We need a robotic total station, the surveying instrument on a tripod that follows a prism and measures angles and distance. The customer is a tool rental firm. Their units go to a different crew every week, get carried by the handle with the tribrach still on, and stand out in rain and dust. Plan on 3,000 a year. We're an instrument maker. We buy our glass and motors in, and we have only a handful of fitters who can lap and collimate, so save them for work nobody else can do.

It has to follow a person walking round it all day without ever being unwound, at up to 180 degrees a second on both axes, and the telescope must turn right over with the handle on. The handle comes off without tools. Angles good to 5 seconds, distances to 500 m without a prism and 5,000 m with one. The telescope should magnify at least 25 times and focus from 1.5 m. Setting up over a ground mark 0.6 to 1.8 m below should be good to 1 mm.

It screws onto a normal survey tripod (5/8 inch, 11 threads an inch), and the telescope axis sits 192 mm above the tribrach seat, to match the prisms they own. It runs on their 7.2 V, 5.986 Ah pack, 40 x 70 x 40 mm, for 4 hours, and needs full-size USB and mini-B sockets. With tribrach and battery it should stay under 7 kg and fit a case space of 250 x 200 x 400 mm, knobs and all. IP65, -20 to +50 °C. The handle has to take a 180 N snatch.

---

**What the brief comes down to**

Three demands shape the instrument. Endless turning rules out any cable that winds up. Five seconds of arc is 0.001 mm over 41 mm, so bearings and joints between the axes matter more than strength. Rental use means that whatever gets knocked, wetted or worn must come off without disturbing the axes. The largest load is the 180 N snatch, three times the weight of a 6 kg instrument.

**Layout and axes**

1. **A U-shaped frame with the telescope between two uprights.** The gap is 70 mm. The frame's floor lies 78 mm below the elevation axis and the grip's underside 99 mm above it. The telescope's furthest corner sweeps a radius of about 76 mm, and the rubber cap in the floor starts at 77.5 mm, so the telescope turns right over. The frame is one A380 casting. A bolted-on upright would make fitting the telescope easier, but a slip of 0.01 mm at that joint, over the 86 mm between the bearings, tilts the axis by 24 seconds. Instead, the trunnions and their bearing sleeves go in from outside through 40 mm bores.

2. **Direct drive on both axes.** A 60:1 worm would need 1,800 rpm for 180 degrees a second, and 0.02 mm of backlash at 30 mm radius is 138 seconds of free movement, in which the servo would hunt. Frameless ring motors have none. There is no brake: the servos hold, and two brass weights balance the telescope.

3. **A lapped plain journal for azimuth.** The 20 mm shaft has 0.003 mm of play in its sleeve and bears on two lands at the ends of a 41 mm length. Its free tilt is 0.003/41, or 15 seconds at most. Ball bearings with 0.004 mm of runout would give 20 seconds, and the error wouldn't repeat from turn to turn. A thrust ball bearing takes the weight, a retaining ring stops the shaft lifting, and a tilt sensor measures the lean that remains. Shaft and sleeve are 42CrMo4 steel, kept as a pair.

4. **Bought ball bearings for elevation.** Two sealed 6804 bearings are loaded by a 50 N wave washer, which removes their play. This axis needs no lapping, which saves the fitters' time.

5. **Azimuth torque.** Cold oil sets the need. At -20 °C (0.2 Pa s) and 3.14 rad/s, with 0.0015 mm of film, the journal drags 0.2 × 3.14 × 0.01² × 0.00088 / 0.0000015 = 0.04 N m. Seal, thrust bearing and slip ring add an estimated 0.08. That leaves 0.18 of the rated 0.3 N m. About 4.5 kg turning at a 70 mm radius of gyration is 0.022 kg m², so reaching full speed cold takes about 0.4 s. Elevation has 0.15 N m rated, against an estimated need of 0.05.

6. **Two opposed read heads on each glass disc.** Their average cancels the disc's eccentricity.

**Getting power past two endless axes**

7. **Flat slip rings and hollow shafts.** Six wires rise along the wall of the azimuth shaft's 10 mm bore. Two silicone guides hold them aside and leave a 6 mm opening for the plummet's view. The telescope's lead passes through a hollow trunnion. No cable runs outside. Leads behind covers have slack, so a cover can be held off while they are unplugged.

**Seeing and ranging**

8. **One telescope for eye, laser and tracker.** Objective and focusing lens make f 210; the f 7 eyepiece gives 210/7 = 30 times. A cemented Porro prism turns the image upright and puts the eyepiece 10.5 mm to one side. The focus ring moves a nut by 5 mm on a 1.5 mm pitch, in 3 1/3 turns. A sprung plunger holds the lens tube on two edges of its guide, so the lens doesn't wander.

9. **A reference path for distance.** A fibre takes a little laser light straight to the receiver, and the two phases are subtracted.

10. **An optical plummet down the hollow shaft.** It works with the power off. Its reticle slides in a keyed, lapped bore instead of turning with the focusing ring.

**Surviving the rental counter**

11. **Tribrach.** Three screws on a 60 mm radius, with 5 mm of travel each way, stand in radial vees. The lock plate rides up cones on three studs against two wave washers: 2 × 52 N/mm × 1.75 mm = 182 N onto the pads.

12. **Handle.** Two 2.5 mm steel bolts reach 2.2 mm under hooks cast on the uprights. A button and a slide must be worked together to free it. The grip stands about 16 mm behind the hooks, so a 180 N lift pivots on the feet's front rails, 25 mm ahead of them, and loads the hooks with 180 × 41/25 = 295 N. The more loaded bolt takes about 165 N and bears with 165/(2.5 × 2.2) = 30 MPa. Spring contacts feed the prism finder, so no lead ties the handle down.

13. **Sealing.** The frame's covers are drawn down on a solid rim, which sets the squeeze: 1.2 mm foam in a 0.8 mm gap. The azimuth seal stands on a raised lip, and a membrane lets the housing breathe. Battery and USB sockets lie behind separate sealed doors.

**How 3,000 a year gets made**

- Die-cast A380: foot plate, tribrach body, drum, motor case, frame, telescope chassis. All have draft, and only fits, seats, slots and screw holes are machined.
- Injection moulded: PC-ABS covers, doors, panel and dials, with 2 to 2.5 mm walls in the covers; PA6-GF30 for handle shells and levelling knobs.
- Turned: shafts, sleeves, hubs, lens cell, most focusing and plummet parts. The shafts' bearing fits are ground; only the azimuth pair and the reticle slide are lapped.
- Laser-cut: lock plate, handle bolts, optical bench, lens carrier, reticle holder.
- Pressed rubber and silicone: keys, caps, lip seals. Foam gaskets are die-cut.
- Bought: motors, bearings, slip rings, read heads, glass, laser, sensors, screen, computer and radio.

**Order of assembly and service**

1. Build the tribrach by itself.
2. Fit sleeve, disc, thrust bearing and shaft to the motor case; then motor and slip ring from below; then the drum.
3. Fit read heads, azimuth seal, frame, and the plummet's tube and prism.
4. Build the telescope aside, lower it between the uprights, and insert trunnions, bearings and sleeves.
5. Fit elevation encoder, motor and slip ring, then sensors and drivers.
6. Fit front cover, side covers, battery, the plummet's focusing ring and eyepiece, panel and handle.
7. Adjust on collimators, with the telescope's rear plate and lower cover off.

For service, the drum comes off from below by three screws and uncovers the azimuth slip ring, with the axis untouched.

**Against the brief**

- Endless turning, telescope right over: met.
- 180 degrees a second: covered by rated torque; to be tested cold. The 0.6 N m azimuth peak is unconfirmed; the driver's current limit may give only about 0.33. The motor's torque at that limit must be measured before release.
- 5 seconds: to be tested.
- 500 m and 5,000 m, and following a walking prism: to be tested.
- 25 times: met, 30. Focus from 1.5 m: met, 1.3 m, though the image is softer there than at distance.
- Ground mark to 1 mm: the plummet focuses from about 0.5 to 2.2 m, which covers the range; the reticle's play gives about 0.3 mm at 1.8 m; full set-up to be tested.
- Tripod thread, 192 mm, battery size, USB sockets: met.
- 4 hours: not yet shown warm, since the sum passes by only a tenth on an estimated draw; likely missed at -20 °C. With the screen always lit, 7.2 × 5.986 / 11 W = 3.9 h would fall short. So the computer switches the screen, which takes 1.2 W, off after a minute without a touch, and any key on the panel wakes it; the power key would switch the instrument off. Nobody stands at the screen while the instrument follows its prism, which gives up to 7.2 × 5.986 / 9.8 W = 4.4 h. A screen dark for a fifth of the time is enough: 7.2 × 5.986 / 10.76 W = 4.0 h. Before release a warm pack must last a full 4 hours at work. In the cold, a pack that gives 9% less is already down to 4.0 h. The run time at -20 °C must be measured too and, if it falls short, the buyer asked whether a spare pack would do. The drum's socket takes outside power.
- Under 7 kg: met, 6.0 kg.
- Case space: met, about 227 × 173 × 360 mm with levelling screws and plummet eyepiece fully out.
- IP65 and -20 to +50 °C: to be tested.
- 180 N on the handle, with the tribrach on: to be tested, above all the nylon posts that carry the bolts.
- Handle off without tools: met.
- 3,000 a year with a handful of fitters: not shown. That is 60 a week over 50 weeks, so lapping and collimating must be timed on the first units.

Two trade-offs remain. A worn azimuth shaft means replacing its sleeve too. With no brake, the axes swing freely when the power is off.

design.py (build123d, millimetres) builds the pieces and their assembly, and ends with product, the parts list, where each made piece names the folder of its shop programs. Its other words: bodies: what moves as one, the first standing still; joins: how the copies of a body hold; joints: a tree, each at 0 in the pose drawn; after: joints that move first; holds_by: the pair that keeps a setting, or hand, or load; stops: copies that meet at the end of a range; couples: gears, screws, belts and cables; followers: pushed along until they touch; springs: their two ends; cables: drawn only; order: each copy with the way it comes from, and how far; show: about six seconds of the product at work; comes_out: pulls right out; limbs: a latch, tab or flap that bends as part of its piece; yearly: how many are made in a year; spec: the ratings, loads, sizes and flows of such a product; drives: what moves each axis; tools: tool points with their payload. Part 1 of 5:

FILE: design.py
"""Robotic total station: tribrach, base, alidade and telescope, with a direct drive on each axis."""
import math
from collections import namedtuple
from functools import cache

from build123d import *


X, Y, Z = Vector(1, 0, 0), Vector(0, 1, 0), Vector(0, 0, 1)
SIDES = (1, -1)  # in the instrument's own axes +x is the door side, -x the dial side, and the objective looks along -y
HEADING = 90  # the instrument as it is set up, with the objective along +x
POSE = Rot(Z=HEADING)
SEAT_Z = 44
AXIS_Z = SEAT_Z + 192
WALL = 2.5  # of the large mouldings
THIN = 2  # of the small ones
ROOT_R = 0.5  # at the roots of their ribs and bosses; where two walls meet, the radius inside is half the wall
GASKET, GASKET_GAP, GASKET_WIDTH, STOP_RIM = 1, 0.8, 3.1, 0.9
GASKET_SQUEEZE = (GASKET - GASKET_GAP) / 2
SPONGE = 1.2  # the seals under the alidade's covers are closed-cell foam, soft enough not to bow them
SPONGE_SQUEEZE = (SPONGE - GASKET_GAP) / 2
GASKET_END = 3  # so much of a seal runs out to the cover's edge on each side of a gap
O_RING, O_RING_GAP, O_RING_RUN = 1.5, 1.2, 1.3  # cord, and the gaps that it is squeezed to at rest and where it rubs
LEAD_IN = 20  # the angle at the mouth of a gland, which opens wider than its O-ring (ISO 3601-2)
BOARD = 1.6
PITCH = {2: 0.4, 2.5: 0.45, 3: 0.5, 4: 0.7, 5: 0.8}
CLEAR = {2: 2.4, 2.5: 2.9, 3: 3.4, 4: 4.5}
PILOT = {2.2: 1.7, 2.9: 2.3}  # for screws that form their own thread


# ---------------------------------------------------------------- features
def rise(run, angle):
    return run * math.tan(math.radians(angle))


def polar(r, angle, z=0):
    return Vector(r * math.cos(math.radians(angle)), r * math.sin(math.radians(angle)), z)


def circle_of(r, angles, z=0):
    return [polar(r, a, z) for a in angles]


def corners(u, v, centre=(0, 0)):
    return [(centre[0] + a * u, centre[1] + b * v) for a, b in ((-1, -1), (1, -1), (1, 1), (-1, 1))]


def oblong(w, h, r, centre=(0, 0)):
    return [(*p, r) for p in corners(w / 2, h / 2, centre)]


def symmetric(half):
    """An outline from its right half, listed upward."""
    return [*half, *((-u, v, r) for u, v, r in reversed(half) if u)]


def eased(points, least):
    """An outline whose corners have that radius at least."""
    return [(u, v, max(r, least)) for u, v, r in points]


def facing(origin, way, x=None):
    return Plane(origin, x_dir=x, z_dir=way).location


def point(place, *xyz):
    return (place * Pos(*xyz)).position


def outline(points, inset=0):
    """A closed wire through corners (u, v, radius), with every side moved in by inset."""
    spots = [Vector(u, v) for u, v, _ in points]
    sense = math.copysign(1, sum(a.cross(b).Z for a, b in zip(spots, spots[1:] + spots[:1])))
    arcs = []
    for k, (spot, (_, _, r)) in enumerate(zip(spots, points)):
        into, onward = (spot - spots[k - 1]).normalized(), (spots[(k + 1) % len(spots)] - spot).normalized()
        turn = math.atan2(into.cross(onward).Z, into.dot(onward))
        left = Z.cross(into + onward).normalized()
        spot += left * (sense * inset / math.cos(turn / 2))
        r = r and max(r - inset * math.copysign(1, turn * sense), 0.3)
        back = r * math.tan(abs(turn) / 2)
        arcs.append((spot - into * back, spot + left * math.copysign(r / math.cos(turn / 2) - r, turn), spot + onward * back, r))
    edges = []
    for (start, middle, end, r), following in zip(arcs, arcs[1:] + arcs[:1]):
        if r:
            edges.append(Edge.make_three_point_arc(start, middle, end))
        edges.append(Edge.make_line(end, following[0]))
    return Wire(edges)


def tapered(points, plane, *stations, way=None):
    """An outline drawn on a plane and pulled through stations (distance, inset): an extrusion with draft."""
    way = way or plane.z_dir
    return Solid.make_loft([Pos(way * far) * (plane * outline(points, inset)) for far, inset in stations], ruled=True)


def drafted(points, plane, start, end, angle, inset=0, way=None):
    return tapered(points, plane, (start, inset), (end, inset + rise(abs(end - start), angle)), way=way)


def along_x(points, start, end, angle=0, inset=0):
    return drafted(points, Plane.YZ, start, end, angle, inset)


def along_y(points, start, end, angle=0, inset=0):
    return drafted(points, Plane.XZ, start, end, angle, inset, way=Y)


def along_z(points, start, end, angle=0, inset=0):
    return drafted(points, Plane.XY, start, end, angle, inset)


def peg(start, way, d, length, angle=0):
    """A round boss or pin, d across at its start, that narrows by the draft angle (or widens, if that is negative)."""
    plane = Plane(start, z_dir=way)
    return Solid.make_cone(d / 2, d / 2 - rise(length, angle), length, plane) if angle else Solid.make_cylinder(d / 2, length, plane)


def brick(x, y, z):
    low, high = Vector(min(x), min(y), min(z)), Vector(max(x), max(y), max(z))
    return Solid.make_box(*(high - low), Plane(low))


def beyond(plane):
    return plane * brick((-400, 400), (-400, 400), (0, 400))


def cut(*tools):
    add(list(tools), mode=Mode.SUBTRACT)


def keep(tool):
    add(tool, mode=Mode.INTERSECT)


def soften(part, seam, radius):
    """Rounds every sharp edge that doesn't lie in the seam."""
    with BuildPart() as soft:
        add(part)
        sharp = []
        for edge in soft.edges():
            a, b = [face.normal_at(edge @ 0.5) for face in soft.faces() if edge in face.edges()][:2]
            if a.get_angle(b) > 8 and abs(seam.to_local_coords(edge @ 0.5).Z) > 0.01:
                sharp.append(edge)
        fillet(sharp, radius)
    return soft.part


def coved(room, rim, radius):
    """The room in a shell, rounded wherever the shell would have a sharp inside corner. The plane of the rim looks into the shell."""
    with BuildPart() as hollow:
        add(room)
        sides = {}
        for face in hollow.faces():
            for edge in face.edges():
                sides.setdefault(edge, []).append((face.normal_at(edge @ 0.5), edge % 0.5))
        sharp = [edge for edge, pair in sides.items() if pair[0][0].cross(pair[-1][0]).dot(pair[0][1]) > 0.3]
        fillet([edge for edge in sharp if max(rim.to_local_coords(edge @ end).Z for end in (0, 1)) > 0], radius)
    return hollow.part


def gland(mouth, way, d, depth, lead):
    """The bore that squeezes an O-ring, with its lead-in."""
    return peg(mouth, way, d, depth) + peg(mouth, way, d + 2 * rise(lead, LEAD_IN), lead, LEAD_IN)


def flutes(d, count, width, start, end, angle=1):
    """Finger grooves round a knob, which deepen along the pull."""
    return [peg(polar(d / 2 + width * 0.15, 360 * (k + 0.5) / count, start), Z, width, end - start, -angle) for k in range(count)]


Bore = namedtuple("Bore", "at way d depth tap thread pitch sink reamed", defaults=(0, 0, 0, 0, False))


def tapped(at, way, size, thread, through=False, pitch=None):
    pitch = pitch or PITCH[size]
    thread += 2 * pitch * through
    return Bore(Vector(at), Vector(way), round(size - pitch, 2), round(thread + 1.6 * pitch, 2), size, round(thread, 2), pitch)


def plain(at, way, d, depth, sink=0, reamed=False):
    return Bore(Vector(at), Vector(way), d, depth, sink=sink, reamed=reamed)


def drill(holes):
    """Drilled holes with their points; threads stand at their major diameter."""
    tools = []
    for hole in holes:
        r = hole.d / 2
        mouth = [(hole.tap / 2, -0.3), (hole.tap / 2, hole.thread), (r, hole.thread)] if hole.tap else [(r, -0.3)]
        if hole.sink:
            mouth = [(hole.sink / 2, -0.3), (hole.sink / 2, 0), (r, hole.sink / 2 - r)]
        section = Face(Wire.make_polygon([(u, 0, w) for u, w in [(0, -0.3), *mouth, (r, hole.depth), (0, hole.depth + rise(r, 31))]]))
        tools.append(facing(hole.at, hole.way) * Solid.revolve(section, 360, Axis.Z))
    if tools:
        cut(*tools)


def heads(holes, grip):
    """Where the screws of these holes bear, on work that is grip thick."""
    return [facing(hole.at - hole.way * grip, -hole.way) for hole in holes]


# A turned piece: outside and inside each list the z of the lower end, then (diameter, z) for each step up; a cone has two diameters.
Turned = namedtuple("Turned", "outside inside chamfer", defaults=(None, 0.3))


def contour(steps, sign, chamfer, ends):
    """(diameter, z) along a stepped profile, with its outer corners chamfered; sign is 1 outside and -1 in a bore."""
    sizes = [d if isinstance(d, tuple) else (d, d) for d, _ in steps[1:]]
    levels = [steps[0], *(z for _, z in steps[1:])]
    line = []
    for k, (low, high) in enumerate(sizes):
        below, above = sizes[k - 1][1] if k else ends[0], sizes[k + 1][0] if k + 1 < len(sizes) else ends[1]
        c = [chamfer if low == high > 0 and sign * (low - other) > 2 * chamfer + 0.15 else 0 for other in (below, above)]
        line += [(low - sign * 2 * c[0], levels[k]), (low, levels[k] + c[0]), (high, levels[k + 1] - c[1]), (high - sign * 2 * c[1], levels[k + 1])]
    return [p for k, p in enumerate(line) if not k or p != line[k - 1]]


def contours(piece):
    bore = piece.inside or [piece.outside[0], (0, piece.outside[-1][1])]
    return contour(piece.outside, 1, piece.chamfer, (0, 0)), contour(bore, -1, piece.chamfer, (999, 999))


def turn(piece):
    """Revolves a turned piece about z."""
    outside, inside = contours(piece)
    revolve(Face(Wire.make_polygon([(d / 2, 0, z) for d, z in outside + inside[::-1]])), Axis.Z)


def turned(piece, holes=()):
    with BuildPart() as part:
        turn(piece)
        drill(holes)
    return part.part


def bare_board(w, h, holes, d=2.4):
    with BuildPart() as board:
        with BuildSketch():
            RectangleRounded(w, h, 2)
            with Locations(*holes):
                Circle(d / 2, mode=Mode.SUBTRACT)
        extrude(amount=BOARD)
    return board.part


def disc(d, thick, bore=0):
    with BuildPart() as part:
        with BuildSketch():
            Circle(d / 2)
            if bore:
                Circle(bore / 2, mode=Mode.SUBTRACT)
        extrude(amount=thick)
    return part.part


# A U-shaped seal: its leg lies on a spigot, under it in size by grip, and its lip leans out against a bore, by press. Water on the open side presses it tighter.
LipSeal = namedtuple("LipSeal", "spigot bore wall lip leg press grip")


def lip_section(seal):
    """(radius, z) from the heel, round the lip and back down the leg."""
    inner, heel, tip = (seal.spigot - seal.grip) / 2, seal.bore / 2 - 0.4, seal.bore / 2 + seal.press
    leg = max(inner, seal.spigot / 2) + seal.wall
    return [(inner, 0), (heel, 0), (heel, seal.wall), (tip, seal.lip), (tip - seal.wall, seal.lip), (heel - seal.wall, seal.wall), (leg, seal.wall), (leg, seal.leg), (inner, seal.leg)]


def lip_seal(seal):
    with BuildPart() as ring:
        with BuildSketch(Plane.XZ):
            Polygon(*lip_section(seal), align=None)
        revolve(axis=Axis.Z)
    return ring.part


def stop_rim(rim, inset=0):
    """The edge of a cover, which its screws draw down on solid material; that sets the squeeze of the gasket within."""
    return along_z(rim, -GASKET_GAP, 0, 0, inset) - along_z(rim, -1, 1, 0, STOP_RIM)


def gasket(rim, screws, size, gaps=()):
    """A flat seal that lies within a cover's edge, with an eye for each screw."""
    edge = STOP_RIM + 0.15
    with BuildPart() as seal:
        with BuildSketch() as sketch:
            add(Face(outline(rim, edge)))
            add(Face(outline(rim, edge + GASKET_WIDTH)), mode=Mode.SUBTRACT)
            for (u, v), eye in screws:
                add(Face(outline(eye, -0.6)) & Face(outline(rim, edge)))
                with Locations((u, v)):
                    Circle(size / 2, mode=Mode.SUBTRACT)
            for gap in gaps:
                add((Face(outline(gap, -GASKET_END)) & Face(outline(rim))) - Face(outline(rim, edge + GASKET_WIDTH / 2)))
                add(Face(outline(gap)), mode=Mode.SUBTRACT)
        extrude(sketch.sketch, SPONGE, dir=Z)
    return seal.part


# ---------------------------------------------------------------- tribrach
LEVEL_R, LEVEL_ANGLES = 60, (180, 300, 60)
LEVEL_DOWN, LEVEL_UP, LEVEL_PITCH = 5, 5, 1
FOOT_TIP, FOOT_TIP_WIDTH, FOOT_PAD, FOOT_TOP, FOOT_SEAT = 70.5, 18, 1, 10, 7
FOOT_BOSS_Z, BUSH_D = 4.5, 22
VEE_APEX, VEE_TOP, VEE_LONG = 5.5, 8.5, 8  # each screw's cone stands in a radial 90 degree vee, which locates the tribrach without play
# The screws lean with the body, by up to 6.3 degrees, and their cones slide along the vees: so collar and shank lie in radial slots
COLLAR_D, COLLAR_PLAY, SHANK_SLOT, RADIAL_PLAY = 13, 0.4, 10.2, 1.2
SPRING_PLATE, PRESSURE_DISC, RING_NUT = 0.8, 2.5, 4
KNOB_D, KNOB_LOW, KNOB_FLOOR, KNOB_TOP = 39, 13, 17, 25
BODY_R, BODY_LOW, BODY_PARTING, BODY_TOP, BODY_FLOOR = 54.5, 34.5, 47.5, 53, (40, 43)
LUG_END, LUG_WIDTH, LUG_BORE, LUG_SCREW_Z = 70, 20, 13, 40
NUT_SHOULDER, NUT_TOP, CAP_TOP = 38, 48, 57.5
VIAL_AT, VIAL_D, VIAL_Z, VIAL_SCREWS = polar(62, 272), 19, 37.5, (30, 150, 270)
VIAL_FOOT = VIAL_Z + O_RING_GAP  # three screws set the level
STUD_R, STUD_ANGLES, STUD_D, STUD_NECK = 30, (30, 150, 270), 10, 6
LOCK_R, LOCK_Z, LOCK, LOCK_TURN, LOCK_HUB, LEVER_WIDTH, LEVER_END = 45, 34.8, 2.5, 24, 30, 8, 62.5
# The outer edge of each keyhole closes in at 8 degrees, rides up the cone of a stud's head and ends in a dwell. That lifts the plate off its cover against two nested
# wave washers of 52 N/mm each, which draw the base onto its pads with 180 N, or 150 to 210 over 0.3 of error and wear either way. The lever takes 35 N
STUD_CONE, STUD_GRIP, KEYHOLE, LOCK_DWELL = 0.6, 3.5, STUD_D + 0.6, 3  # the cone's slope; its radius where the edge bears
LOCK_LIFT, LOCK_FLOAT = 0.45, 0.5  # a harder pull on the instrument lifts the plate on, against three bosses
LOCK_TOP, LOCK_UNDER = LOCK_Z + LOCK, LOCK_Z - LOCK_LIFT
Wave = namedtuple("Wave", "d bore thick high")
WAVE_PRESS = 0.1  # the springs are drawn so far into plate and body
LOCK_SPRING = Wave(46.6, 39.2, 0.6, BODY_FLOOR[0] - LOCK_TOP - 0.6 + 2 * WAVE_PRESS)
SPIGOT_R, SOCKET_ANGLE, SOCKET_Z, SOCKET_R = 50, 110, 56, 54
DRUM_SCREW, LOCK_SCREW = 12, 10
DRUM_CLAMP, LOCK_CLAMP = (145, BODY_PARTING), (238, LOCK_Z + LOCK / 2)  # angle, height

FOOT = [(*tuple(polar(FOOT_TIP, a) + polar(s * FOOT_TIP_WIDTH / 2, a + 90))[:2], 2.5) for a in sorted(LEVEL_ANGLES) for s in (-1, 1)]


def foot_room():
    return along_z(FOOT, -1, FOOT_SEAT, 3, inset=3)


def collar_recess():
    wide = COLLAR_D + 2 * COLLAR_PLAY
    return oblong(wide + 2 * RADIAL_PLAY, wide, wide / 2 - 0.1, (LEVEL_R, 0))


def foot_seats():
    vee = symmetric([(half, VEE_APEX + half, 0) for half in (0.6, VEE_TOP - VEE_APEX + 0.2)])
    return [Rot(Z=a) * (along_z(collar_recess(), VEE_TOP, VEE_TOP + 3, -3) + along_x(vee, LEVEL_R - VEE_LONG / 2, LEVEL_R + VEE_LONG / 2)) for a in LEVEL_ANGLES]


def make_foot_plate():
    with BuildPart() as plate:
        add(tapered(FOOT, Plane.XY, (0, 0.1), (FOOT_PAD, 0), (FOOT_TOP, 0.3)))
        fillet(plate.edges().group_by(Axis.Z)[-1], 0.8)
        cut(*(Rot(Z=a + 60) * along_z(oblong(30, 66, 1, (45, 0)), -1, FOOT_PAD, 10) for a in LEVEL_ANGLES))  # it stands on three pads
        cut(foot_room())
        add(peg(Z * 8, -Z, 33, 8 - FOOT_BOSS_Z, 4))  # bosses and ribs
        add([peg(p, -Z, 20, 8.5 - FOOT_BOSS_Z, 4) for p in circle_of(LEVEL_R - 0.5, LEVEL_ANGLES, 8)])
        add([Rot(Z=a) * along_z(oblong(38, 3, 0.5, (33, 0)), 8, 3, 3) for a in LEVEL_ANGLES])
        cut(*foot_seats(), peg(Z * 11, -Z, BUSH_D + 0.15, 8, -2))
    return plate.part


def make_spring_plate():
    with BuildPart() as plate:
        with BuildSketch() as sketch:
            add(Face(outline(FOOT, 1.2)))
            Circle(BUSH_D / 2 + 0.2, mode=Mode.SUBTRACT)
            with PolarLocations(LEVEL_R, len(LEVEL_ANGLES), min(LEVEL_ANGLES)):
                SlotCenterToCenter(2 * RADIAL_PLAY, SHANK_SLOT, mode=Mode.SUBTRACT)
        extrude(sketch.sketch, SPRING_PLATE, dir=Z)
    return plate.part


def make_pressure_disc():
    return disc(72, PRESSURE_DISC, BUSH_D + 0.4)


RING_NUT_Z = FOOT_TOP + SPRING_PLATE + PRESSURE_DISC
BUSH_TOP = RING_NUT_Z + 2 * RING_NUT
TRIPOD_D, TRIPOD_PITCH = 15.875, 2.309  # tripod screw: 5/8 inch, 11 threads an inch
TRIPOD_BUSH = Turned([2, (28, FOOT_BOSS_Z), (BUSH_D, BUSH_TOP)], [2, (TRIPOD_D, BUSH_TOP)])
RING_NUT_SHAPE = Turned([0, (30, RING_NUT)], [0, (BUSH_D, RING_NUT)])
RING_NUT_HOLES = [plain(polar(15, a, RING_NUT / 2), -polar(1, a), 2, 2) for a in range(0, 360, 90)]  # for a pin spanner
SCREW_TOP = NUT_SHOULDER + LEVEL_UP
SHANK_D, KNOB_SEAT, KNURL = 9, 8.3, 3  # the knob is pressed over a knurl onto the shank's shoulder, which bears it when the nut runs down on it
LEVELLING_SCREW = Turned(  # its collar lifts the spring plate, and is coned underneath to clear the foot as it leans
    [VEE_APEX + 1, ((2, 7), VEE_APEX + 3.5), ((7, COLLAR_D), VEE_APEX + 4), (COLLAR_D, FOOT_TOP + 0.25), (SHANK_D, KNOB_LOW),
     (KNOB_SEAT, KNOB_FLOOR - 0.5), ((KNOB_SEAT, 8), KNOB_FLOOR), (8, SCREW_TOP)])
STOP_SCREW_HOLE = [tapped(Z * SCREW_TOP, -Z, 5, 7.5)]
NUT_LOW = KNOB_FLOOR + LEVEL_DOWN
LEVELLING_NUT = Turned([NUT_LOW, (16.5, BODY_LOW), (LUG_BORE - 0.03, NUT_TOP)], [NUT_LOW, (9.5, NUT_LOW + 4), (8, NUT_SHOULDER), (10.2, NUT_TOP)])


def make_tripod_bush():
    return turned(TRIPOD_BUSH)


def make_ring_nut():
    return turned(RING_NUT_SHAPE, RING_NUT_HOLES)


def make_levelling_screw():
    return turned(LEVELLING_SCREW, STOP_SCREW_HOLE)


def make_levelling_nut():
    return turned(LEVELLING_NUT)


def make_levelling_knob():
    with BuildPart() as knob:
        add(peg(Z * KNOB_LOW, Z, KNOB_D, KNOB_TOP - KNOB_LOW, 1))
        chamfer(knob.edges().group_by(Axis.Z)[-1], 1.5)
        cut(*flutes(KNOB_D, 28, 2, KNOB_LOW - 1, KNOB_TOP + 1))
        cut(peg(Z * (KNOB_LOW - 1), Z, KNOB_D - 6, KNOB_TOP - KNOB_LOW + 1 - WALL, 1))
        add(peg(Z * KNOB_LOW, Z, 21.5, KNOB_TOP - KNOB_LOW - 1, -1))
        cut(peg(Z * KNOB_FLOOR, Z, 17.2, 10, -1), peg(Z * (KNOB_LOW - 1), Z, KNOB_SEAT - 0.08, 6))
    return knob.part


def make_screw_cap():
    with BuildPart() as cap:
        add(peg((0, 0, 0), Z, 15.4, CAP_TOP - BODY_TOP, 2))
        fillet(cap.edges().group_by(Axis.Z)[-1], 1.2)
        add(peg((0, 0, 0), -Z, LUG_BORE + 0.4, 3))
        chamfer(cap.edges().group_by(Axis.Z)[0], 0.4)
        cut(peg(Z * -3, Z, 10.2, CAP_TOP - BODY_TOP + 1, 2))
    return cap.part


def tribrach_plan():
    """The ring, with a lug for each levelling screw; the second lug runs on round the circular level."""
    def lug(angle):
        return [(*tuple(polar(r, angle) + polar(s * LUG_WIDTH / 2, angle + 90))[:2], k) for r, s, k in ((53.4, -1, 7), (LUG_END, -1, 2.5), (LUG_END, 1, 2.5), (53.4, 1, 7))]

    def ring(start, end, count):
        step = (end - start) / count
        return [(*tuple(polar(BODY_R / math.cos(math.radians(step / 2)), start + step * (k + 0.5)))[:2], BODY_R - 6) for k in range(count)]

    level = [(-12, -53, 7), (-11.5, -75, 12), (12, -74.5, 12)]
    return [*lug(60), *ring(78, 162, 3), *lug(180), *ring(198, 250, 2), *level, *lug(300)[1:], *ring(318, 402, 3)]


def tribrach_recess():
    return peg(Z * BODY_FLOOR[1], Z, 2 * SPIGOT_R + 0.4, 12, -2)


def socket_notch():
    return Rot(Z=SOCKET_ANGLE) * along_z(oblong(20, 23, 1, (54, 0)), SEAT_Z + 1, BODY_TOP + 1, -5)


def vial_pocket():
    return peg(VIAL_AT + Z * VIAL_Z, Z, VIAL_D + 0.2, 17, -1.5)


@cache
def tribrach_casting():
    lever = [polar(LOCK_R - 2, 0) - Y * LEVER_WIDTH / 2, polar(60, 0) - Y * LEVER_WIDTH / 2]
    notch = [*lever, *(Vector(p.X, -p.Y).rotate(Axis.Z, LOCK_TURN) for p in lever[::-1])]
    with BuildPart() as body:
        add(tapered(tribrach_plan(), Plane.XY, (BODY_LOW, 0.27), (BODY_PARTING, 0), (BODY_TOP, 0.2)))
        add(peg(polar(SPIGOT_R, *DRUM_CLAMP), polar(1, DRUM_CLAMP[0]), 10.5, 10))
        cut(tribrach_recess(), socket_notch(), vial_pocket())
        cut(peg(Z * BODY_FLOOR[0], -Z, 2 * SPIGOT_R + 0.6, 7, -3), peg(polar(61, 288, BODY_LOW - 1), Z, 7.5, 15, 2))
        cut(along_z([(p.X, p.Y, 0) for p in notch], LOCK_TOP + LOCK_FLOAT + 0.1, BODY_LOW - 1, -0.6))
        add(Rot(Z=LOCK_CLAMP[0]) * along_z(oblong(8.4, 10, 1.5, (49.9, 0)), BODY_FLOOR[0] + 1, 31.5, 2))
        for stud in circle_of(STUD_R, STUD_ANGLES):  # three seat pads, and a stop for the lock plate under each
            add([peg(stud + Z * 42, Z, 18, SEAT_Z + 0.5 - 42, 4), peg(stud + Z * 42, -Z, 13.2, 42 - LOCK_TOP - LOCK_FLOAT, 2)])
        add(peg(Z * 42, -Z, LOCK_HUB + 0.1, 42 - LOCK_UNDER, 1))
        cut(peg(Z * 45, -Z, 16, 12, -2))
        cut(*(peg(p, -Z, STUD_D - 1.5, 10, -1.5) for p in circle_of(STUD_R, STUD_ANGLES, 46)))
        cut(*(peg(p, -Z, LUG_BORE - 1.9, 21, -1.2) for p in circle_of(LEVEL_R, LEVEL_ANGLES, BODY_TOP + 1)))
    return body.part


NUT_BORES = [plain(p, -Z, LUG_BORE, 20, reamed=True) for p in circle_of(LEVEL_R, LEVEL_ANGLES, BODY_TOP)]
STUD_BORES = [plain(p, -Z, STUD_D + 0.1, 8) for p in circle_of(STUD_R, STUD_ANGLES, SEAT_Z)]
VIAL_HOLES = [plain(VIAL_AT + p, Z, CLEAR[2], 4) for p in circle_of(6.5, VIAL_SCREWS, BODY_LOW)]
LOCK_COVER_HOLES = [tapped(p, Z, 2.5, 5.5) for p in circle_of(11.7, LEVEL_ANGLES, LOCK_UNDER)]
NUT_SCREW_HOLES = [tapped(polar(LEVEL_R, a, LUG_SCREW_Z) + polar(LUG_WIDTH / 2, a + b), -polar(1, a + b), 3, 3.6, through=True) for a in LEVEL_ANGLES for b in (0, 90)]
CLAMP_HOLES = [tapped(polar(60, *DRUM_CLAMP), -polar(1, DRUM_CLAMP[0]), 4, 10, through=True), tapped(polar(BODY_R, *LOCK_CLAMP), -polar(1, LOCK_CLAMP[0]), 4, 9, through=True)]


def make_tribrach_body():
    with BuildPart() as body:
        add(tribrach_casting())
        cut(*(peg(p, Z, 20, 1) for p in circle_of(STUD_R, STUD_ANGLES, SEAT_Z)))
        drill(NUT_BORES + STUD_BORES + VIAL_HOLES + LOCK_COVER_HOLES + NUT_SCREW_HOLES + CLAMP_HOLES)
    return body.part


def keyhole():
    """It takes a stud by its neck. As drawn the lever is shut, and the stud stands in the dwell."""
    inner, dwell, mouth = STUD_R - KEYHOLE / 2, STUD_R + STUD_GRIP, STUD_R + KEYHOLE / 2
    with BuildSketch() as hole:
        with BuildLine():
            ThreePointArc(polar(inner, 0), polar(inner, -LOCK_TURN / 2), polar(inner, -LOCK_TURN))
            ThreePointArc(polar(inner, -LOCK_TURN), polar(STUD_R, -LOCK_TURN) + polar(KEYHOLE / 2, -LOCK_TURN - 90), polar(mouth, -LOCK_TURN))
            ThreePointArc(polar(mouth, -LOCK_TURN), polar((mouth + dwell) / 2, -(LOCK_TURN + LOCK_DWELL) / 2), polar(dwell, -LOCK_DWELL))
            ThreePointArc(polar(dwell, -LOCK_DWELL), polar(dwell, 0), polar(dwell, LOCK_DWELL))
            ThreePointArc(polar(dwell, LOCK_DWELL), polar((inner + dwell) / 2, LOCK_DWELL) + polar((dwell - inner) / 2, LOCK_DWELL + 90), polar(inner, LOCK_DWELL))
            ThreePointArc(polar(inner, LOCK_DWELL), polar(inner, LOCK_DWELL / 2), polar(inner, 0))
        make_face()
    return hole.sketch


def make_lock_plate():
    with BuildPart() as plate:
        with BuildSketch() as sketch:
            Circle(LOCK_R)
            with Locations((LEVER_END / 2, 0)):
                RectangleRounded(LEVER_END, LEVER_WIDTH, 0.8)
            Circle(LOCK_HUB / 2 + 0.3, mode=Mode.SUBTRACT)
            cut(*(Rot(Z=angle) * keyhole() for angle in STUD_ANGLES))
        extrude(sketch.sketch, LOCK, dir=Z)
    return plate.part


def make_lock_grip():
    with BuildPart() as grip:
        add(along_z(oblong(22, 7.5, 2), 0, 9, 1.5))
        fillet(grip.edges().group_by(Axis.Z)[-1], 1.2)
        cut(brick((-LEVER_WIDTH / 2 - 0.05, LEVER_WIDTH / 2 + 0.05), (-LOCK / 2 - 0.05, LOCK / 2 + 0.05), (0, 6.5)))
        cut(*(along_z(oblong(3.4, 3.6, 0.8, (s * 7.4, 0)), -1, 7, 1.5) for s in SIDES))
    return grip.part


def make_lock_cover():
    hub, low = LOCK_UNDER, 29.5
    with BuildPart() as cover:
        with BuildSketch(Plane.XZ):
            Polygon((7, hub), (7.1, hub - THIN), (15.6, hub - THIN), (15.8, low), (41, low), (43, low + 2), (43.1, hub - 0.5), (41.2, hub - 0.5), (41, low + THIN), (18, low + THIN), (17.8, hub), align=None)
        revolve(axis=Axis.Z)
        cut(*(peg(hole.at, -Z, CLEAR[2.5], 3) for hole in LOCK_COVER_HOLES))
    return cover.part


def make_circular_level():
    with BuildPart() as level:
        turn(Turned([0, (VIAL_D, BODY_TOP - VIAL_FOOT - 0.5)]))
        cut(peg(Z * (BODY_TOP - VIAL_FOOT - 1.3), Z, VIAL_D - 4, 1))
        cut(*(peg(p, Z, 2, 5) for p in circle_of(6.5, VIAL_SCREWS)))
    return level.part


def make_thumb_screw(length, head):
    with BuildPart() as knob:
        turn(Turned([-length, (4, 0), (17, head)], chamfer=0.6))
        cut(*flutes(17, 16, 1.4, 1, head - 1.5, 0))
    return knob.part


DRUM_R, DRUM_TOP, DRUM_FLOOR, DRUM_PILOT, LID_UNDER = 58.5, 84, 47, 110, 81
POST_R, POST_D, POST_FLOOR, PILOT_PLAY = 40.5, 10.4, 3.5, 0.15  # the drum's screws go up inside its posts, so that it comes off by itself for the slip ring
DRUM_SLOT_Z, DRUM_SLOT, SLOT_CUTTER = 80, 2, 25
DRUM_WAIST, DRUM_PLUG_Z, DRUM_PLUG_ANGLE = (52.6, 58), 61.5, 16  # a screw stands on each side of the socket
Motor = namedtuple("Motor", "d stack length gap_d bore rim")
AZIMUTH_MOTOR, ELEVATION_MOTOR = Motor(60, 10, 19, 43, 33, 1.8), Motor(50, 8, 16, 35, 26, 1.6)
STATOR_Z, CASE_CEILING, CASE_LOW, CASE_BOSS_R, CASE_BOSS_ANGLES = 74, 80, 54.5, 35, (0, 120, 240)
LIP_D, LIP_TOP = 88, 89
AZIMUTH_SEAL = LipSeal(87, 92.5, 0.8, 3, 5.5, 0.3, -0.1)  # it is bonded on the case's lip, opens downward and wipes a bore in the frame's floor with 4 N, in silicone grease
JOURNAL, JOURNAL_PLAY, HUB_PLAY = 20, 0.003, 0.03  # each shaft is ground to its own sleeve, and the two are lapped and kept as a pair
# The journal bears on two lands of 7. It and the thrust bearing take synthetic instrument oil, ISO VG 10 (0.2 Pa s at -20 C), and no grease. At -20 C and
# 180 degrees a second the journal then drags 0.04 N m, the seal 0.06, thrust bearing and slip ring 0.02: that leaves 0.18 of the drive's rated 0.3.
OIL_POCKET = (68, 95)
SHAFT_BORE, HUB_SCREW_R, HUB_ANGLES = 10, 7.4, (90, 210, 330)
SLEEVE_LOW, SLEEVE_PILOT, SLEEVE_D, SLEEVE_FLANGE, SLEEVE_SCREW_R = 61, 30, 61, 3.5, 26.5
THRUST_Z, THRUST_D, THRUST_H, THRUST_BALL = 102, 35, 10, 5.556
THRUST_SEAT, DISC_SEAT, DISC_SHOULDER, FLANGE_D = THRUST_D + 0.6, 39.9, 46, 52
SHAFT_LOW, CIRCLIP_Z, FLANGE_Z, DECK_Z, DECK_TOP, SHAFT_SPIGOT = 57.5, 59.65, THRUST_Z + THRUST_H, 118, 123, 22
CARRIER, CARRIER_SCREW_R, FRAME_SCREW_R = 2, 21.5, 20.5
PLUMMET_ANGLE, PLUMMET_Z = 29.5, 130.5
FRAME_SCREW_ANGLES = [PLUMMET_ANGLE + 45 + 90 * k for k in range(4)]
GLASS, HEAD_GAP, AZIMUTH_DISC_R, ELEVATION_DISC_R = 1.5, 11.25, 33, 27
AZIMUTH_DISC_Z = FLANGE_Z - CARRIER - HEAD_GAP - GLASS / 2
HEAD_EARS, HEAD_SCREWS = 12, [(3, -4), (3, 4)]
SLIP_RING, SLIP_ARM = 3, 2
WINDOW_D = 14
WIRE, WIRE_R, WIRE_ANGLES, WIRE_GUIDE = 1.3, 4.3, range(130, 231, 20), 3  # six wires rise in the shaft, on the side away from the plummet's eyepiece


def drum_room():
    section = [(0, DRUM_FLOOR), (SPIGOT_R - 4.5, DRUM_FLOOR), (SPIGOT_R - 3.2, DRUM_FLOOR + 1.3), (SPIGOT_R - 2.8, 55), (DRUM_PILOT / 2 - 0.7, 80), (DRUM_PILOT / 2 - 0.4, DRUM_TOP + 1), (0, DRUM_TOP + 1)]
    return Solid.revolve(Face(Wire.make_polygon([(r, 0, z) for r, z in section])), 360, Axis.Z)


def post_wells(wall=0):
    return [peg(p, -Z, 7.3 + 2 * wall, 36, -1) for p in circle_of(POST_R, LEVEL_ANGLES, LID_UNDER - POST_FLOOR + wall)]


@cache
def drum_casting():
    with BuildPart() as drum:
        with BuildSketch(Plane.XZ):
            Polygon((0, SEAT_Z - 0.5), (SPIGOT_R - 0.1, SEAT_Z - 0.5), (SPIGOT_R + 0.15, BODY_TOP + 0.5), (51.6, BODY_TOP + 0.7), (52, 57.5), DRUM_WAIST, (DRUM_R, DRUM_TOP), (0, DRUM_TOP), align=None)
        revolve(axis=Axis.Z)
        add(Rot(Z=SOCKET_ANGLE) * along_z(oblong(8, 19, 1.5, (SOCKET_R - 3.9, 0)), 70, SEAT_Z + 2.5, 0.6))
        cut(drum_room())
        for angle in LEVEL_ANGLES:
            add(peg(polar(POST_R, angle, LID_UNDER + 0.5), -Z, POST_D, LID_UNDER + 1.5 - DRUM_FLOOR, -1))
            add(Rot(Z=angle) * along_z(oblong(5, 3, 0.5, (POST_R + 6.5, 0)), DRUM_FLOOR - 1, 68, 1))
        add([peg(p, Z, 11.5, 5.5, 3) for p in circle_of(STUD_R, STUD_ANGLES, DRUM_FLOOR - 1)])
        cut(peg(Z * (DRUM_FLOOR - 1), Z, WINDOW_D + 0.2, 2, -3), peg(Z * (SEAT_Z - 1), Z, SHAFT_BORE, 4, -3), *post_wells())
    return drum.part


POST_HOLES = [plain(p, -Z, CLEAR[3], POST_FLOOR + 0.5) for p in circle_of(POST_R, LEVEL_ANGLES, LID_UNDER)]
STUD_HOLES = [tapped(p, Z, 5, 7.5, through=True) for p in circle_of(STUD_R, STUD_ANGLES, SEAT_Z)]
SOCKET_HOLE = [tapped(polar(SOCKET_R, SOCKET_ANGLE, SOCKET_Z), -polar(1, SOCKET_ANGLE), 10, 7.5, through=True, pitch=0.75)]
DRUM_LEAN = math.degrees(math.atan2(DRUM_R - DRUM_WAIST[0], DRUM_TOP - DRUM_WAIST[1]))
DRUM_PLUG_HOLES = [tapped(polar(DRUM_WAIST[0] + rise(DRUM_PLUG_Z - DRUM_WAIST[1], DRUM_LEAN), angle, DRUM_PLUG_Z), -polar(1, angle, -rise(1, DRUM_LEAN)).normalized(), 2.5, 4.3, through=True)
                   for angle in (SOCKET_ANGLE + s * DRUM_PLUG_ANGLE for s in SIDES)]
DRUM_SLOTS = circle_of(DRUM_R - 1.5 + SLOT_CUTTER / 2, LEVEL_ANGLES, DRUM_SLOT_Z)


def make_base_drum():
    with BuildPart() as drum:
        add(drum_casting())
        cut(peg(Z * SEAT_Z, -Z, 120, 1), peg(Z * LID_UNDER, Z, 2 * POST_R + 12, 1), peg(Z * (LID_UNDER - 0.5), Z, DRUM_PILOT, 5) - peg(Z * 70, Z, 2 * POST_R + 12, 20))
        cut(*(peg(p, Z, SLOT_CUTTER, DRUM_SLOT) for p in DRUM_SLOTS))
        drill(POST_HOLES + STUD_HOLES + SOCKET_HOLE + DRUM_PLUG_HOLES)
    return drum.part


STUD_RIM, STUD_THROAT = (LOCK_Z + (STUD_GRIP - d / 2) * STUD_CONE for d in (STUD_D, STUD_NECK))
BASE_STUD = Turned([32, ((8, STUD_D), 33), (STUD_D, STUD_RIM), ((STUD_D, STUD_NECK), STUD_THROAT), (STUD_NECK, LOCK_TOP + LOCK_FLOAT + 0.1), (STUD_D, SEAT_Z), (3.8, SEAT_Z + 1.6), (5, SEAT_Z + 7)])

TOMMY_HOLE = [plain((STUD_D / 2, 0, SEAT_Z - 3.2), -X, 3, STUD_D + 0.5)]  # for the pin that screws the stud in


def make_base_stud():
    return turned(BASE_STUD, TOMMY_HOLE)


def motor_case_room():
    d = AZIMUTH_MOTOR.d
    return peg(Z * (CASE_LOW - 2), Z, d - 0.6, STATOR_Z - CASE_LOW + 1.5, 1.2) + peg(Z * (STATOR_Z - 1), Z, d - 2.2, CASE_CEILING - STATOR_Z + 1, 2)


@cache
def motor_case_casting():
    with BuildPart() as case:
        add(peg(Z * LID_UNDER, Z, DRUM_PILOT + 1, DRUM_TOP - LID_UNDER, 3))
        add(peg(Z * LID_UNDER, Z, 65, DRUM_TOP - LID_UNDER + 0.5, 3))
        add(peg(Z * (DRUM_TOP - 1), Z, LIP_D, LIP_TOP - DRUM_TOP + 1, 2) - peg(Z * (DRUM_TOP - 1), Z, LIP_D - 4.6, 7, -2))  # the lip that carries the seal
        add([peg(p, Z, 6.8, LIP_TOP - DRUM_TOP + 1, 2) for p in circle_of(POST_R, LEVEL_ANGLES, DRUM_TOP - 1)])
        add(peg(Z * (LID_UNDER + 1), -Z, AZIMUTH_MOTOR.d + 6.6, LID_UNDER - CASE_LOW - 1, 1))
        add([peg(p, -Z, 8, LID_UNDER + 1.5 - CASE_LOW, 1) for p in circle_of(CASE_BOSS_R - 0.5, CASE_BOSS_ANGLES, LID_UNDER + 1)])
        cut(motor_case_room(), peg(Z * (DRUM_TOP + 1), -Z, SLEEVE_PILOT - 1.2, 6, -2))
    return case.part


SLEEVE_HOLES = [tapped(p, -Z, 3, 4, through=True) for p in circle_of(SLEEVE_SCREW_R, range(45, 360, 90), DRUM_TOP)]
LID_HOLES = [tapped(p, Z, 3, 5.2) for p in circle_of(POST_R, LEVEL_ANGLES, LID_UNDER)]
CASE_BOSS_HOLES = [tapped(p, Z, 2.5, 5.5) for p in circle_of(CASE_BOSS_R, CASE_BOSS_ANGLES, CASE_LOW)]


def make_motor_case():
    with BuildPart() as case:
        add(motor_case_casting())
        keep(peg(Z * CASE_LOW, Z, DRUM_PILOT - PILOT_PLAY, 40))
        cut(peg(Z * STATOR_Z, -Z, AZIMUTH_MOTOR.d + 0.05, 25), peg(Z * DRUM_TOP, Z, 67, 1), peg(Z * 78, Z, SLEEVE_PILOT, 8))
        cut(Pos(Z=DRUM_TOP) * disc(DRUM_PILOT, 8, AZIMUTH_SEAL.spigot))
        drill(SLEEVE_HOLES + LID_HOLES + CASE_BOSS_HOLES)
    return case.part


def make_azimuth_seal():
    return lip_seal(AZIMUTH_SEAL)


AZIMUTH_SLEEVE = Turned(
    [SLEEVE_LOW, (27, CASE_CEILING), (SLEEVE_PILOT - 0.03, DRUM_TOP), (SLEEVE_D, DRUM_TOP + SLEEVE_FLANGE), (DISC_SHOULDER, AZIMUTH_DISC_Z), (DISC_SEAT, THRUST_Z + 2)],
    [SLEEVE_LOW, (JOURNAL, THRUST_Z), (THRUST_SEAT, THRUST_Z + 2)], 0.4)
AZIMUTH_SLEEVE_HOLES = [plain(hole.at, Z, CLEAR[3], 4.5) for hole in SLEEVE_HOLES]
AZIMUTH_SHAFT = Turned(
    [SHAFT_LOW, (JOURNAL - HUB_PLAY, CIRCLIP_Z - 0.05), (19, CIRCLIP_Z + 1.25), (JOURNAL - JOURNAL_PLAY, OIL_POCKET[0]), (19.4, OIL_POCKET[1]), (JOURNAL - JOURNAL_PLAY, FLANGE_Z - 4), (JOURNAL, FLANGE_Z), (FLANGE_D, DECK_Z), (SHAFT_SPIGOT - 0.03, DECK_Z + 2.5)],
    [SHAFT_LOW, (SHAFT_BORE, DECK_Z + 2.5)], 0.45)
SHAFT_END_HOLES = [tapped(p, Z, 2.5, 5) for p in circle_of(HUB_SCREW_R, HUB_ANGLES, SHAFT_LOW)]
FLANGE_HOLES = [tapped(p, -Z, 4, DECK_Z - FLANGE_Z, through=True) for p in circle_of(FRAME_SCREW_R, FRAME_SCREW_ANGLES, DECK_Z)]
CARRIER_HOLES = [tapped(p, Z, 2.5, DECK_Z - FLANGE_Z, through=True) for p in circle_of(CARRIER_SCREW_R, [a + 45 for a in FRAME_SCREW_ANGLES], FLANGE_Z)]
ROTOR_TOP = STATOR_Z + 2
AZIMUTH_HUB = Turned(
    [CASE_LOW, (AZIMUTH_MOTOR.bore - 0.04, ROTOR_TOP), (36, ROTOR_TOP + 1.5)],
    [CASE_LOW, (SHAFT_BORE, SHAFT_LOW), (JOURNAL, CIRCLIP_Z - 0.35), (29.5, ROTOR_TOP + 1.5)])
AZIMUTH_HUB_HOLES = [plain(p, Z, CLEAR[2.5], 3.2) for p in circle_of(HUB_SCREW_R, HUB_ANGLES, CASE_LOW)]


def make_azimuth_sleeve():
    return turned(AZIMUTH_SLEEVE, AZIMUTH_SLEEVE_HOLES)


def make_azimuth_shaft():
    return turned(AZIMUTH_SHAFT, SHAFT_END_HOLES + FLANGE_HOLES + CARRIER_HOLES)


def make_azimuth_hub():
    return turned(AZIMUTH_HUB, AZIMUTH_HUB_HOLES)


AZIMUTH_HEADS = [facing((0, s * AZIMUTH_DISC_R, FLANGE_Z - CARRIER), -Z, Y * s) for s in SIDES]
AZIMUTH_HEAD_SCREWS = [point(head, u, v, -CARRIER) for head in AZIMUTH_HEADS for u, v in HEAD_SCREWS]


def make_head_carrier():
    with BuildPart() as carrier:
        with BuildSketch() as sketch:
            Circle(27)
            RectangleRounded(26, 2 * AZIMUTH_DISC_R + 15, 4)
            Circle(THRUST_D / 2 + 0.5, mode=Mode.SUBTRACT)
            with Locations(*((p.X, p.Y) for p in [*AZIMUTH_HEAD_SCREWS, *(hole.at for hole in CARRIER_HOLES)])):
                Circle(CLEAR[2.5] / 2, mode=Mode.SUBTRACT)
        extrude(sketch.sketch, CARRIER, dir=Z)
    return carrier.part


def make_read_head():
    """An LED and a line sensor on the two prongs of a fork; the disc's rim is at x = 0."""
    with BuildPart() as head:
        add([brick((-7, 7), (-7, 7), (2.5, 17)), brick((-2.7, 7), (-7, 7), (0, 2.5)), along_z(oblong(6.5, 30, 1, (0.55, 0)), 0, 2)])
        cut(brick((-8, 1), (-8, 8), (HEAD_GAP - 1.5, HEAD_GAP + 1.5)))
        cut(*(peg((0, s * HEAD_EARS, 0), Z, CLEAR[2.5], 3) for s in SIDES), *(peg((u, v, 0), Z, 2.5, 5.5) for u, v in HEAD_SCREWS))
    return head.part


def make_motor_stack(motor):
    with BuildPart() as stack:
        add(disc(motor.d, motor.stack, motor.gap_d))
        with Locations(Z * motor.stack / 2), PolarLocations(motor.gap_d / 2, 18):
            Box(2.4, 1.2, motor.stack, mode=Mode.SUBTRACT)
    return stack.part


def make_motor_windings(motor):
    tall, outer, inner = (motor.length - motor.stack) / 2, motor.d / 2 - motor.rim, motor.gap_d / 2 + 1.3
    with BuildPart() as windings:
        add([Pos(Z=z) * disc(2 * outer, tall, 2 * inner) for z in (-tall, motor.stack)])
        ends = windings.edges().filter_by(GeomType.CIRCLE).group_by(Axis.Z)
        chamfer(ends[0] + ends[-1], tall * 0.3)
        with Locations(Z * -tall, Z * (motor.stack + tall)), PolarLocations((outer + inner) / 2, 18):
            Box(outer - inner + 2, 0.9, tall * 1.5, mode=Mode.SUBTRACT)
    return windings.part


def make_motor_rotor(motor):
    outer = motor.gap_d / 2 - 0.6
    with BuildPart() as rotor:
        add(Pos(Z=-2) * disc(2 * outer, motor.stack + 4, motor.bore))
        with Locations(Z * motor.stack / 2), PolarLocations(outer, 20):
            Box((outer - motor.bore / 2) * 1.1, 0.5, motor.stack + 4, mode=Mode.SUBTRACT)
    return rotor.part


def make_thrust_washer(bore, d):
    with BuildPart() as washer:
        add(disc(d, (THRUST_H - 0.55 * THRUST_BALL) / 2, bore))
        fillet(washer.edges().filter_by(GeomType.CIRCLE).group_by(Axis.Z)[0], 0.3)
        with Locations(Z * (THRUST_H / 2 + 0.02 * THRUST_BALL - 0.02)):
            Torus((JOURNAL + THRUST_D) / 4, 0.52 * THRUST_BALL, mode=Mode.SUBTRACT)
    return washer.part


def make_thrust_balls():
    track = (JOURNAL + THRUST_D) / 4
    with BuildPart() as balls:
        Cylinder(track + 0.58 * THRUST_BALL, 0.35 * THRUST_BALL)  # the cage
        Cylinder(track - 0.58 * THRUST_BALL, THRUST_H, mode=Mode.SUBTRACT)
        with PolarLocations(track, 13):
            Sphere(THRUST_BALL / 2)
    return balls.part


def make_circlip():
    with BuildPart() as clip:
        with BuildSketch():
            with Locations((-0.6, 0)):
                Circle(11.5)
            with Locations((11, 0)):
                RectangleRounded(4.2, 9, 1.5)
                Rectangle(8, 1.6, mode=Mode.SUBTRACT)
            Circle(9.5, mode=Mode.SUBTRACT)
            with Locations((11.1, 2.7), (11.1, -2.7)):
                Circle(1, mode=Mode.SUBTRACT)
        extrude(amount=1.2)
    return clip.part


def make_slip_ring_rotor():
    with BuildPart() as rotor:
        add(disc(33, SLIP_RING, SHAFT_BORE))
        cut(*(peg(p, Z, CLEAR[2.5], SLIP_RING) for p in circle_of(HUB_SCREW_R, HUB_ANGLES)))
    return rotor.part


def make_slip_ring_brushes(screw_r, angles):
    with BuildPart() as brushes:
        turn(Turned([0, (42, 5.5)], [0, (33.6, SLIP_RING + 0.3), (23, 5.5)]))
        add([Rot(Z=a) * along_z(oblong(screw_r - 15, 6.5, 3, (screw_r / 2 + 10.5, 0)), 0, SLIP_ARM) for a in angles])
        cut(*(peg(p, Z, CLEAR[2.5], SLIP_ARM) for p in circle_of(screw_r, angles)))
    return brushes.part


def make_wire_guide():
    """Holds the wires against the wall of the hollow shaft, out of the plummet's view."""
    with BuildPart() as guide:
        with BuildSketch():
            Circle(SHAFT_BORE / 2 + 0.15)
            Circle(3, mode=Mode.SUBTRACT)
            SlotArc(Edge.make_circle(WIRE_R + 0.3, start_angle=WIRE_ANGLES[0] - 4, end_angle=WIRE_ANGLES[-1] + 4), WIRE + 0.7, mode=Mode.SUBTRACT)
        extrude(amount=WIRE_GUIDE)
    return guide.part


def make_power_socket():
    return turned(Turned([-11, (7, -7), (10, 0), (13, 1.5), (10.5, 5.5)], [-11, (0, 1), (7.5, 5.5)]))


def make_socket_cap():
    return turned(Turned([1.5, (15, 8)], [1.5, (10.2, 5.5), (0, 8)], 0.6))


# ---------------------------------------------------------------- frame
GAP, UPRIGHT_LOW, UPRIGHT_TOP, SEAM_X, SEAM_LEAN = 70, 87, 280, 72, 1.6
UPRIGHT = symmetric([(0, UPRIGHT_LOW - 0.5, 40), (37, UPRIGHT_LOW, 6), (39.4, 252, 140), (35, UPRIGHT_TOP - 0.4, 6), (0, UPRIGHT_TOP + 0.1, 40)])

SEAM = Plane((SEAM_X + rise(UPRIGHT_LOW, SEAM_LEAN), 0, 0), x_dir=Y, z_dir=X + Z * rise(1, SEAM_LEAN))
TRAY_X, STEP_X, STEP_Z = 38, 49, 161.5  # the floors of the uprights
BOX_WIDTH, BOX_LOW, BOX_TOP, BOX_WALL, TUNNEL_WIDTH, BAY_Y, DECK_Y = 116, 85.4, 158, 4.3, 91, 37.5, 34
BOX_Z, BOX_DRAFT, BOX_BLEND = (BOX_LOW + BOX_TOP) / 2, 0.8, 3.5
FRONT_LEAN, PANEL_LEAN, PANEL_DEEP = 11, 20, 18
FRONT = facing((0, -56.3, BOX_Z), -Y + Z * rise(1, FRONT_LEAN), X)  # the front bay's mouth
PANEL = facing((12.7, 82.3, 114.4), Y + Z * rise(1, PANEL_LEAN), -X)  # the middle of the screen, on the panel's face
REAR = PANEL * Pos(Z=-PANEL_DEEP - GASKET_GAP)
BAY_SCREW_X = 49.5
FRONT_SCREWS = corners(BAY_SCREW_X, 26)
REAR_CENTRE = (PANEL.position.X, 14.6)
REAR_SCREWS = corners(BAY_SCREW_X, 24.5, REAR_CENTRE)
SIDE_SCREWS = [(s * y, z) for y, z in ((25, 272.5), (30, 196), (31, 93.5)) for s in SIDES]
SLEEVE_SEAT = {1: 44, -1: 44.4}  # the door-side sleeve alone locates the axis
SLEEVE_NOSE, TRUNNION_FLANGE, TRUNNION_SCREW_R = 40, 4, 29.5
CAP_D, CAP_HOLE, CAP_SEAT = 56, 52, BOX_TOP - 1
# The handle's two hooks lie differently, so that it goes on one way only
HOOK_X, HOOK_WIDTH, HOOK_NOSE, HOOK_TAIL, HOOK_TOP, HOOK_CATCH = {1: 53, -1: 60.5}, 5, -3, 20, 293, 287.2
DRIVER, DRIVER_SCREWS = (48, 32), corners(20.5, 12.5)
DRIVER_PLACES = [facing((-STEP_X - 5, 0, 116), -X, -Y), facing((-TRAY_X - 5, 0, 182), -X, -Y)]  # azimuth, elevation
MODULE_EARS = 10.5
TILT_PLACE, RADIO_PLACE = (facing((TRAY_X + 5, s * 13, 188), X, Y) for s in SIDES)
PLUG_SCREWS = [Vector(-45, 39.5, AXIS_Z + s * 22) for s in SIDES]
PLUMMET = facing(Z * PLUMMET_Z, polar(1, PLUMMET_ANGLE), polar(1, PLUMMET_ANGLE + 90))
PLUMMET_D = 10
PLUMMET_PLAN = Rot(Z=PLUMMET_ANGLE)
HANDLE_SOCKET, HANDLE_SOCKET_D = Vector(45, 0, UPRIGHT_TOP + 0.1), 8  # its hole passes the lead's plug


def seam_x(z):
    return SEAM.origin.X - rise(z, SEAM_LEAN)


def sided(shape, side):
    return shape if side > 0 else shape.mirror(Plane.YZ)


def side_boss(y, z, d):
    """The outline of a cover screw's boss, run out into the nearest wall."""
    if z > AXIS_Z:
        return oblong(d, d + 10, d / 2 - 0.1, (y, z + 5))
    if z < BOX_Z:
        return oblong(d + 10, d + 10, d / 2 - 0.1, (y + math.copysign(5, y), z - 5))
    return oblong(d + 10, d, d / 2 - 0.1, (y + math.copysign(5, y), z))


def plummet_way():
    """The plummet's tube crosses the upright's corner aslant."""
    return along_x(oblong(20.4, PLUMMET_D + 0.8, 3, (29, PLUMMET_Z)), 43, 76, -0.8)


def plummet_notch():
    return along_x(oblong(12, PLUMMET_D + 0.8, 2, (39, PLUMMET_Z)), 77.5, 68, -3.2)


def cable_window(side):
    return along_x(oblong(22, 30, 4, (-19, 151)), side * (STEP_X + 2), side * (TRAY_X + 1), 2)


def upright_room():
    return along_x(UPRIGHT, SEAM_X + 3, TRAY_X, 1.2, inset=3.5)


@cache
def upright_tray(side):
    """The hollow of one upright, round its bosses."""
    with BuildPart() as tray:
        add(upright_room())
        cut(along_y([(30, 80, 0), (STEP_X, 80, 0), (STEP_X, STEP_Z, 2), (30, STEP_Z + 0.7, 0)], -50, 50))
        cut(*(along_x(side_boss(y, z, 5.2), 76, 36, -0.8) for y, z in SIDE_SCREWS))
        seat = Vector(SLEEVE_SEAT[side] + 0.5, 0, AXIS_Z)
        cut(peg(seat, -X, SLEEVE_NOSE + 8, 8, -3), *(peg(seat + Vector(0, p.X, p.Y), -X, 7, 8, -3) for p in circle_of(TRUNNION_SCREW_R, range(45, 360, 90))))
        for hole in MODULE_HOLES + DRIVER_HOLES:
            if hole.at.X * side > 0:
                cut(peg((abs(hole.at.X) + 0.5 * (hole in TILT_HOLES), hole.at.Y, hole.at.Z), -X, 6, 6.5, -3))
    return sided(tray.part, side)


def frame_box(width, inset, angle, start, end):
    return along_y(oblong(width, BOX_TOP - BOX_LOW, 7, (0, BOX_Z)), start, end, angle, inset + rise(abs(start), angle))


def frame_tunnel(way):
    """The hollow between the uprights, from its middle to the front (-1) or rear (1) bay."""
    with BuildPart() as tunnel:
        add(frame_box(TUNNEL_WIDTH + 2 * BOX_WALL, BOX_WALL, -BOX_DRAFT, 0, way * 85))
        add(frame_box(BOX_WIDTH, BOX_WALL, -BOX_DRAFT, way * BAY_Y, way * 85))
        cut(along_y(oblong(120, DECK_TOP - DECK_Z + 1.5, 0, (0, (DECK_Z + DECK_TOP) / 2)), 0, way * DECK_Y, 0.8))
        for hole in FRONT_HOLES if way < 0 else REAR_HOLES:
            middle = hole.at + hole.way * 3.5
            cut(along_y(oblong(14, 6 if way < 0 else 8, 2.9, (math.copysign(BAY_SCREW_X + 4.4, middle.X), middle.Z)), way * 85, way * (BAY_Y - 2), -0.8))
    return tunnel.part


def cap_core():
    return [peg(Z * CAP_SEAT, Z, CAP_D + 0.4, 3, -3), peg(Z * (CAP_SEAT + 1), -Z, CAP_HOLE + 0.1, CAP_SEAT + 1 - DECK_TOP, 1), peg(Z * (DECK_TOP + 1), -Z, SHAFT_SPIGOT - 0.8, 8, 2)]


def floor_core():
    return peg(Z * (BOX_LOW - 1), Z, AZIMUTH_SEAL.bore - 1, BOX_WALL + 2, 2)


def floor_pockets():
    """They lighten the corners under the uprights."""
    return [along_z(oblong(12.5, 4.8, 1.5, spot), BOX_LOW - 2, 93.5, 2) for spot in corners(54.8, 32.7)]


def handle_hook(side):
    """Its slope pushes a bolt of the handle aside, which then snaps into the square notch."""
    throat, foot = HOOK_NOSE + 2.5, UPRIGHT_TOP - 2
    section = oblong(HOOK_WIDTH, HOOK_TOP - foot, 1.5, (side * HOOK_X[side], (HOOK_TOP + foot) / 2))
    notch = [(HOOK_NOSE, HOOK_CATCH + 0.05, 0), (throat, HOOK_CATCH, 0), (throat, HOOK_CATCH - 3.6, 0), (HOOK_NOSE, HOOK_CATCH - 3.7, 0)]
    profile = [(HOOK_NOSE, foot, 0), (HOOK_TAIL, foot, 0), (HOOK_TAIL, HOOK_TOP - 3, 0), (HOOK_TAIL - 2, HOOK_TOP + 0.5, 0), (throat + 0.3, HOOK_TOP + 0.5, 0), (HOOK_NOSE, HOOK_CATCH + 1.2, 0), *notch]
    return tapered(section, Plane.XZ, (-21, 0.3), (0, 0), (21, 0.3)) & along_x([(side * y, z, r) for y, z, r in profile], -70, 70)


def trunnion_core(side):
    return peg((side * 47, 0, AXIS_Z), -X * side, SLEEVE_NOSE - 0.7, 47 - GAP / 2 + 1, 2)


FRONT_HOLES = [tapped(point(FRONT, u, v), -Plane(FRONT).z_dir, 2.5, 6.5) for u, v in FRONT_SCREWS]
REAR_HOLES = [tapped(point(REAR, u, v), -Plane(REAR).z_dir, 2.5, 6.5) for u, v in REAR_SCREWS]
SIDE_HOLES = {s: [tapped((s * seam_x(z), y, z), -X * s, 2.5, 6.5) for y, z in SIDE_SCREWS] for s in SIDES}
TRUNNION_HOLES = {s: [tapped((s * SLEEVE_SEAT[s], p.X, AXIS_Z + p.Y), -X * s, 3, 6.8) for p in circle_of(TRUNNION_SCREW_R, range(45, 360, 90))] for s in SIDES}
DRIVER_HOLES = [tapped(point(place, u, v), X, 2.5, 5.2) for place in DRIVER_PLACES for u, v in DRIVER_SCREWS]
MODULE_HOLES = [tapped(point(place, 0, s * MODULE_EARS), -X, 2.5, 5.2) for place in (TILT_PLACE, RADIO_PLACE) for s in SIDES]
TILT_HOLES = MODULE_HOLES[:2]  # their bosses are faced with the trunnion's seat; the sensor is swung to zero on a levelled stand before its screws are tightened
DECK_HOLES = [plain(hole.at, Z, CLEAR[4], 6) for hole in FLANGE_HOLES]
PLUG_HOLES = [tapped(p, -Y, 3, 5, through=True) for p in PLUG_SCREWS]
FINDER_HOLE = [plain(HANDLE_SOCKET, -Z, HANDLE_SOCKET_D + 0.1, 5.7)]
DECK_SEAT, GATE_X = 54, 52
SEAL_BORE_DEEP = BOX_WALL + 1
VENT_Y, VENT_D = 53, 8  # a membrane lets the housing breathe, through a hole that the drum shelters
VENT = facing((0, VENT_Y, BOX_LOW + BOX_WALL - rise(VENT_Y, BOX_DRAFT)), Z + Y * rise(1, BOX_DRAFT))
VENT_HOLE = [plain((0, VENT_Y, BOX_LOW), Z, 3, BOX_WALL + 0.5)]


@cache
def frame_casting():
    with BuildPart() as upright:
        add(along_x(UPRIGHT, GAP / 2 - 0.3, 80))
        fillet(upright.faces().sort_by(Axis.X)[0].edges(), 5)
        keep(along_z([(GAP / 2 - 0.2, 0, 0), (GAP / 2 + 0.5, -50, 0), (90, -50, 0), (90, 50, 0), (GAP / 2 + 0.5, 50, 0)], 80, 290))
        cut(beyond(SEAM))
    quadrant = brick((0, 90), (0, 90), (80, 290))
    with BuildPart() as quarter:
        add(frame_box(BOX_WIDTH, 0, 0.7, 0, 85) & quadrant)
        add(upright.part & quadrant)
        fillet([edge for edge in quarter.edges(Select.NEW) if (edge @ 0.5).Z > DECK_Z and (edge @ 0.5).Y > 1], BOX_BLEND)
    with BuildPart() as frame:
        add(quarter.part)
        mirror(about=Plane.XZ)
        mirror(about=Plane.YZ)
        cut(*(beyond(Plane(mouth)) - beyond(Plane.XY.offset(BOX_TOP + 1)) for mouth in (FRONT, REAR)))
        add([handle_hook(side) for side in SIDES])
        add([peg(p, -Y, 7.5, 3, -5) for p in PLUG_SCREWS])
        add([tapered(oblong(16, 4, 0.5, (s * GATE_X, BOX_LOW + 2)), Plane.XZ, (-5, 0.06), (0, 0), (5, 0.06)) for s in SIDES])  # pads for the gates
        for way in SIDES:
            cut(frame_tunnel(way))
        for side in SIDES:
            cut(upright_tray(side))
            cut(cable_window(side), trunnion_core(side))
        cut(*cap_core())
        cut(floor_core(), *floor_pockets(), plummet_way())
    return frame.part


def make_frame():
    with BuildPart() as frame:
        add(frame_casting())
        for side in SIDES:
            seat = Vector(side * SLEEVE_SEAT[side], 0, AXIS_Z)
            cut(peg(seat, X * side, 2 * TRUNNION_SCREW_R + 9, 1), peg(seat, -X * side, SLEEVE_NOSE, 11))
            drill(SIDE_HOLES[side] + TRUNNION_HOLES[side])
        cut(*(peg(hole.at, X, 8, 1) for hole in TILT_HOLES))
        cut(peg(Z * DECK_Z, -Z, DECK_SEAT, 2), peg(Z * DECK_Z, Z, SHAFT_SPIGOT, 6), peg(Z * BOX_LOW, Z, AZIMUTH_SEAL.bore, SEAL_BORE_DEEP))
        drill(FRONT_HOLES + REAR_HOLES + DRIVER_HOLES + MODULE_HOLES + DECK_HOLES + PLUG_HOLES + FINDER_HOLE + VENT_HOLE)
    return frame.part


def make_handle_socket():
    """Sealed spring contacts, which feed the finder and part when the handle comes off."""
    return turned(Turned([-6, (HANDLE_SOCKET_D, 0), (10, FOOT_LOW - HANDLE_SOCKET.Z)], chamfer=0.2))


def make_handle_contacts():
    with BuildPart() as block:
        add([along_z(oblong(9, 9, 1), 0, 2.8), along_z(oblong(10.4, 11.4, 1), 2.8, 5)])
    return block.part
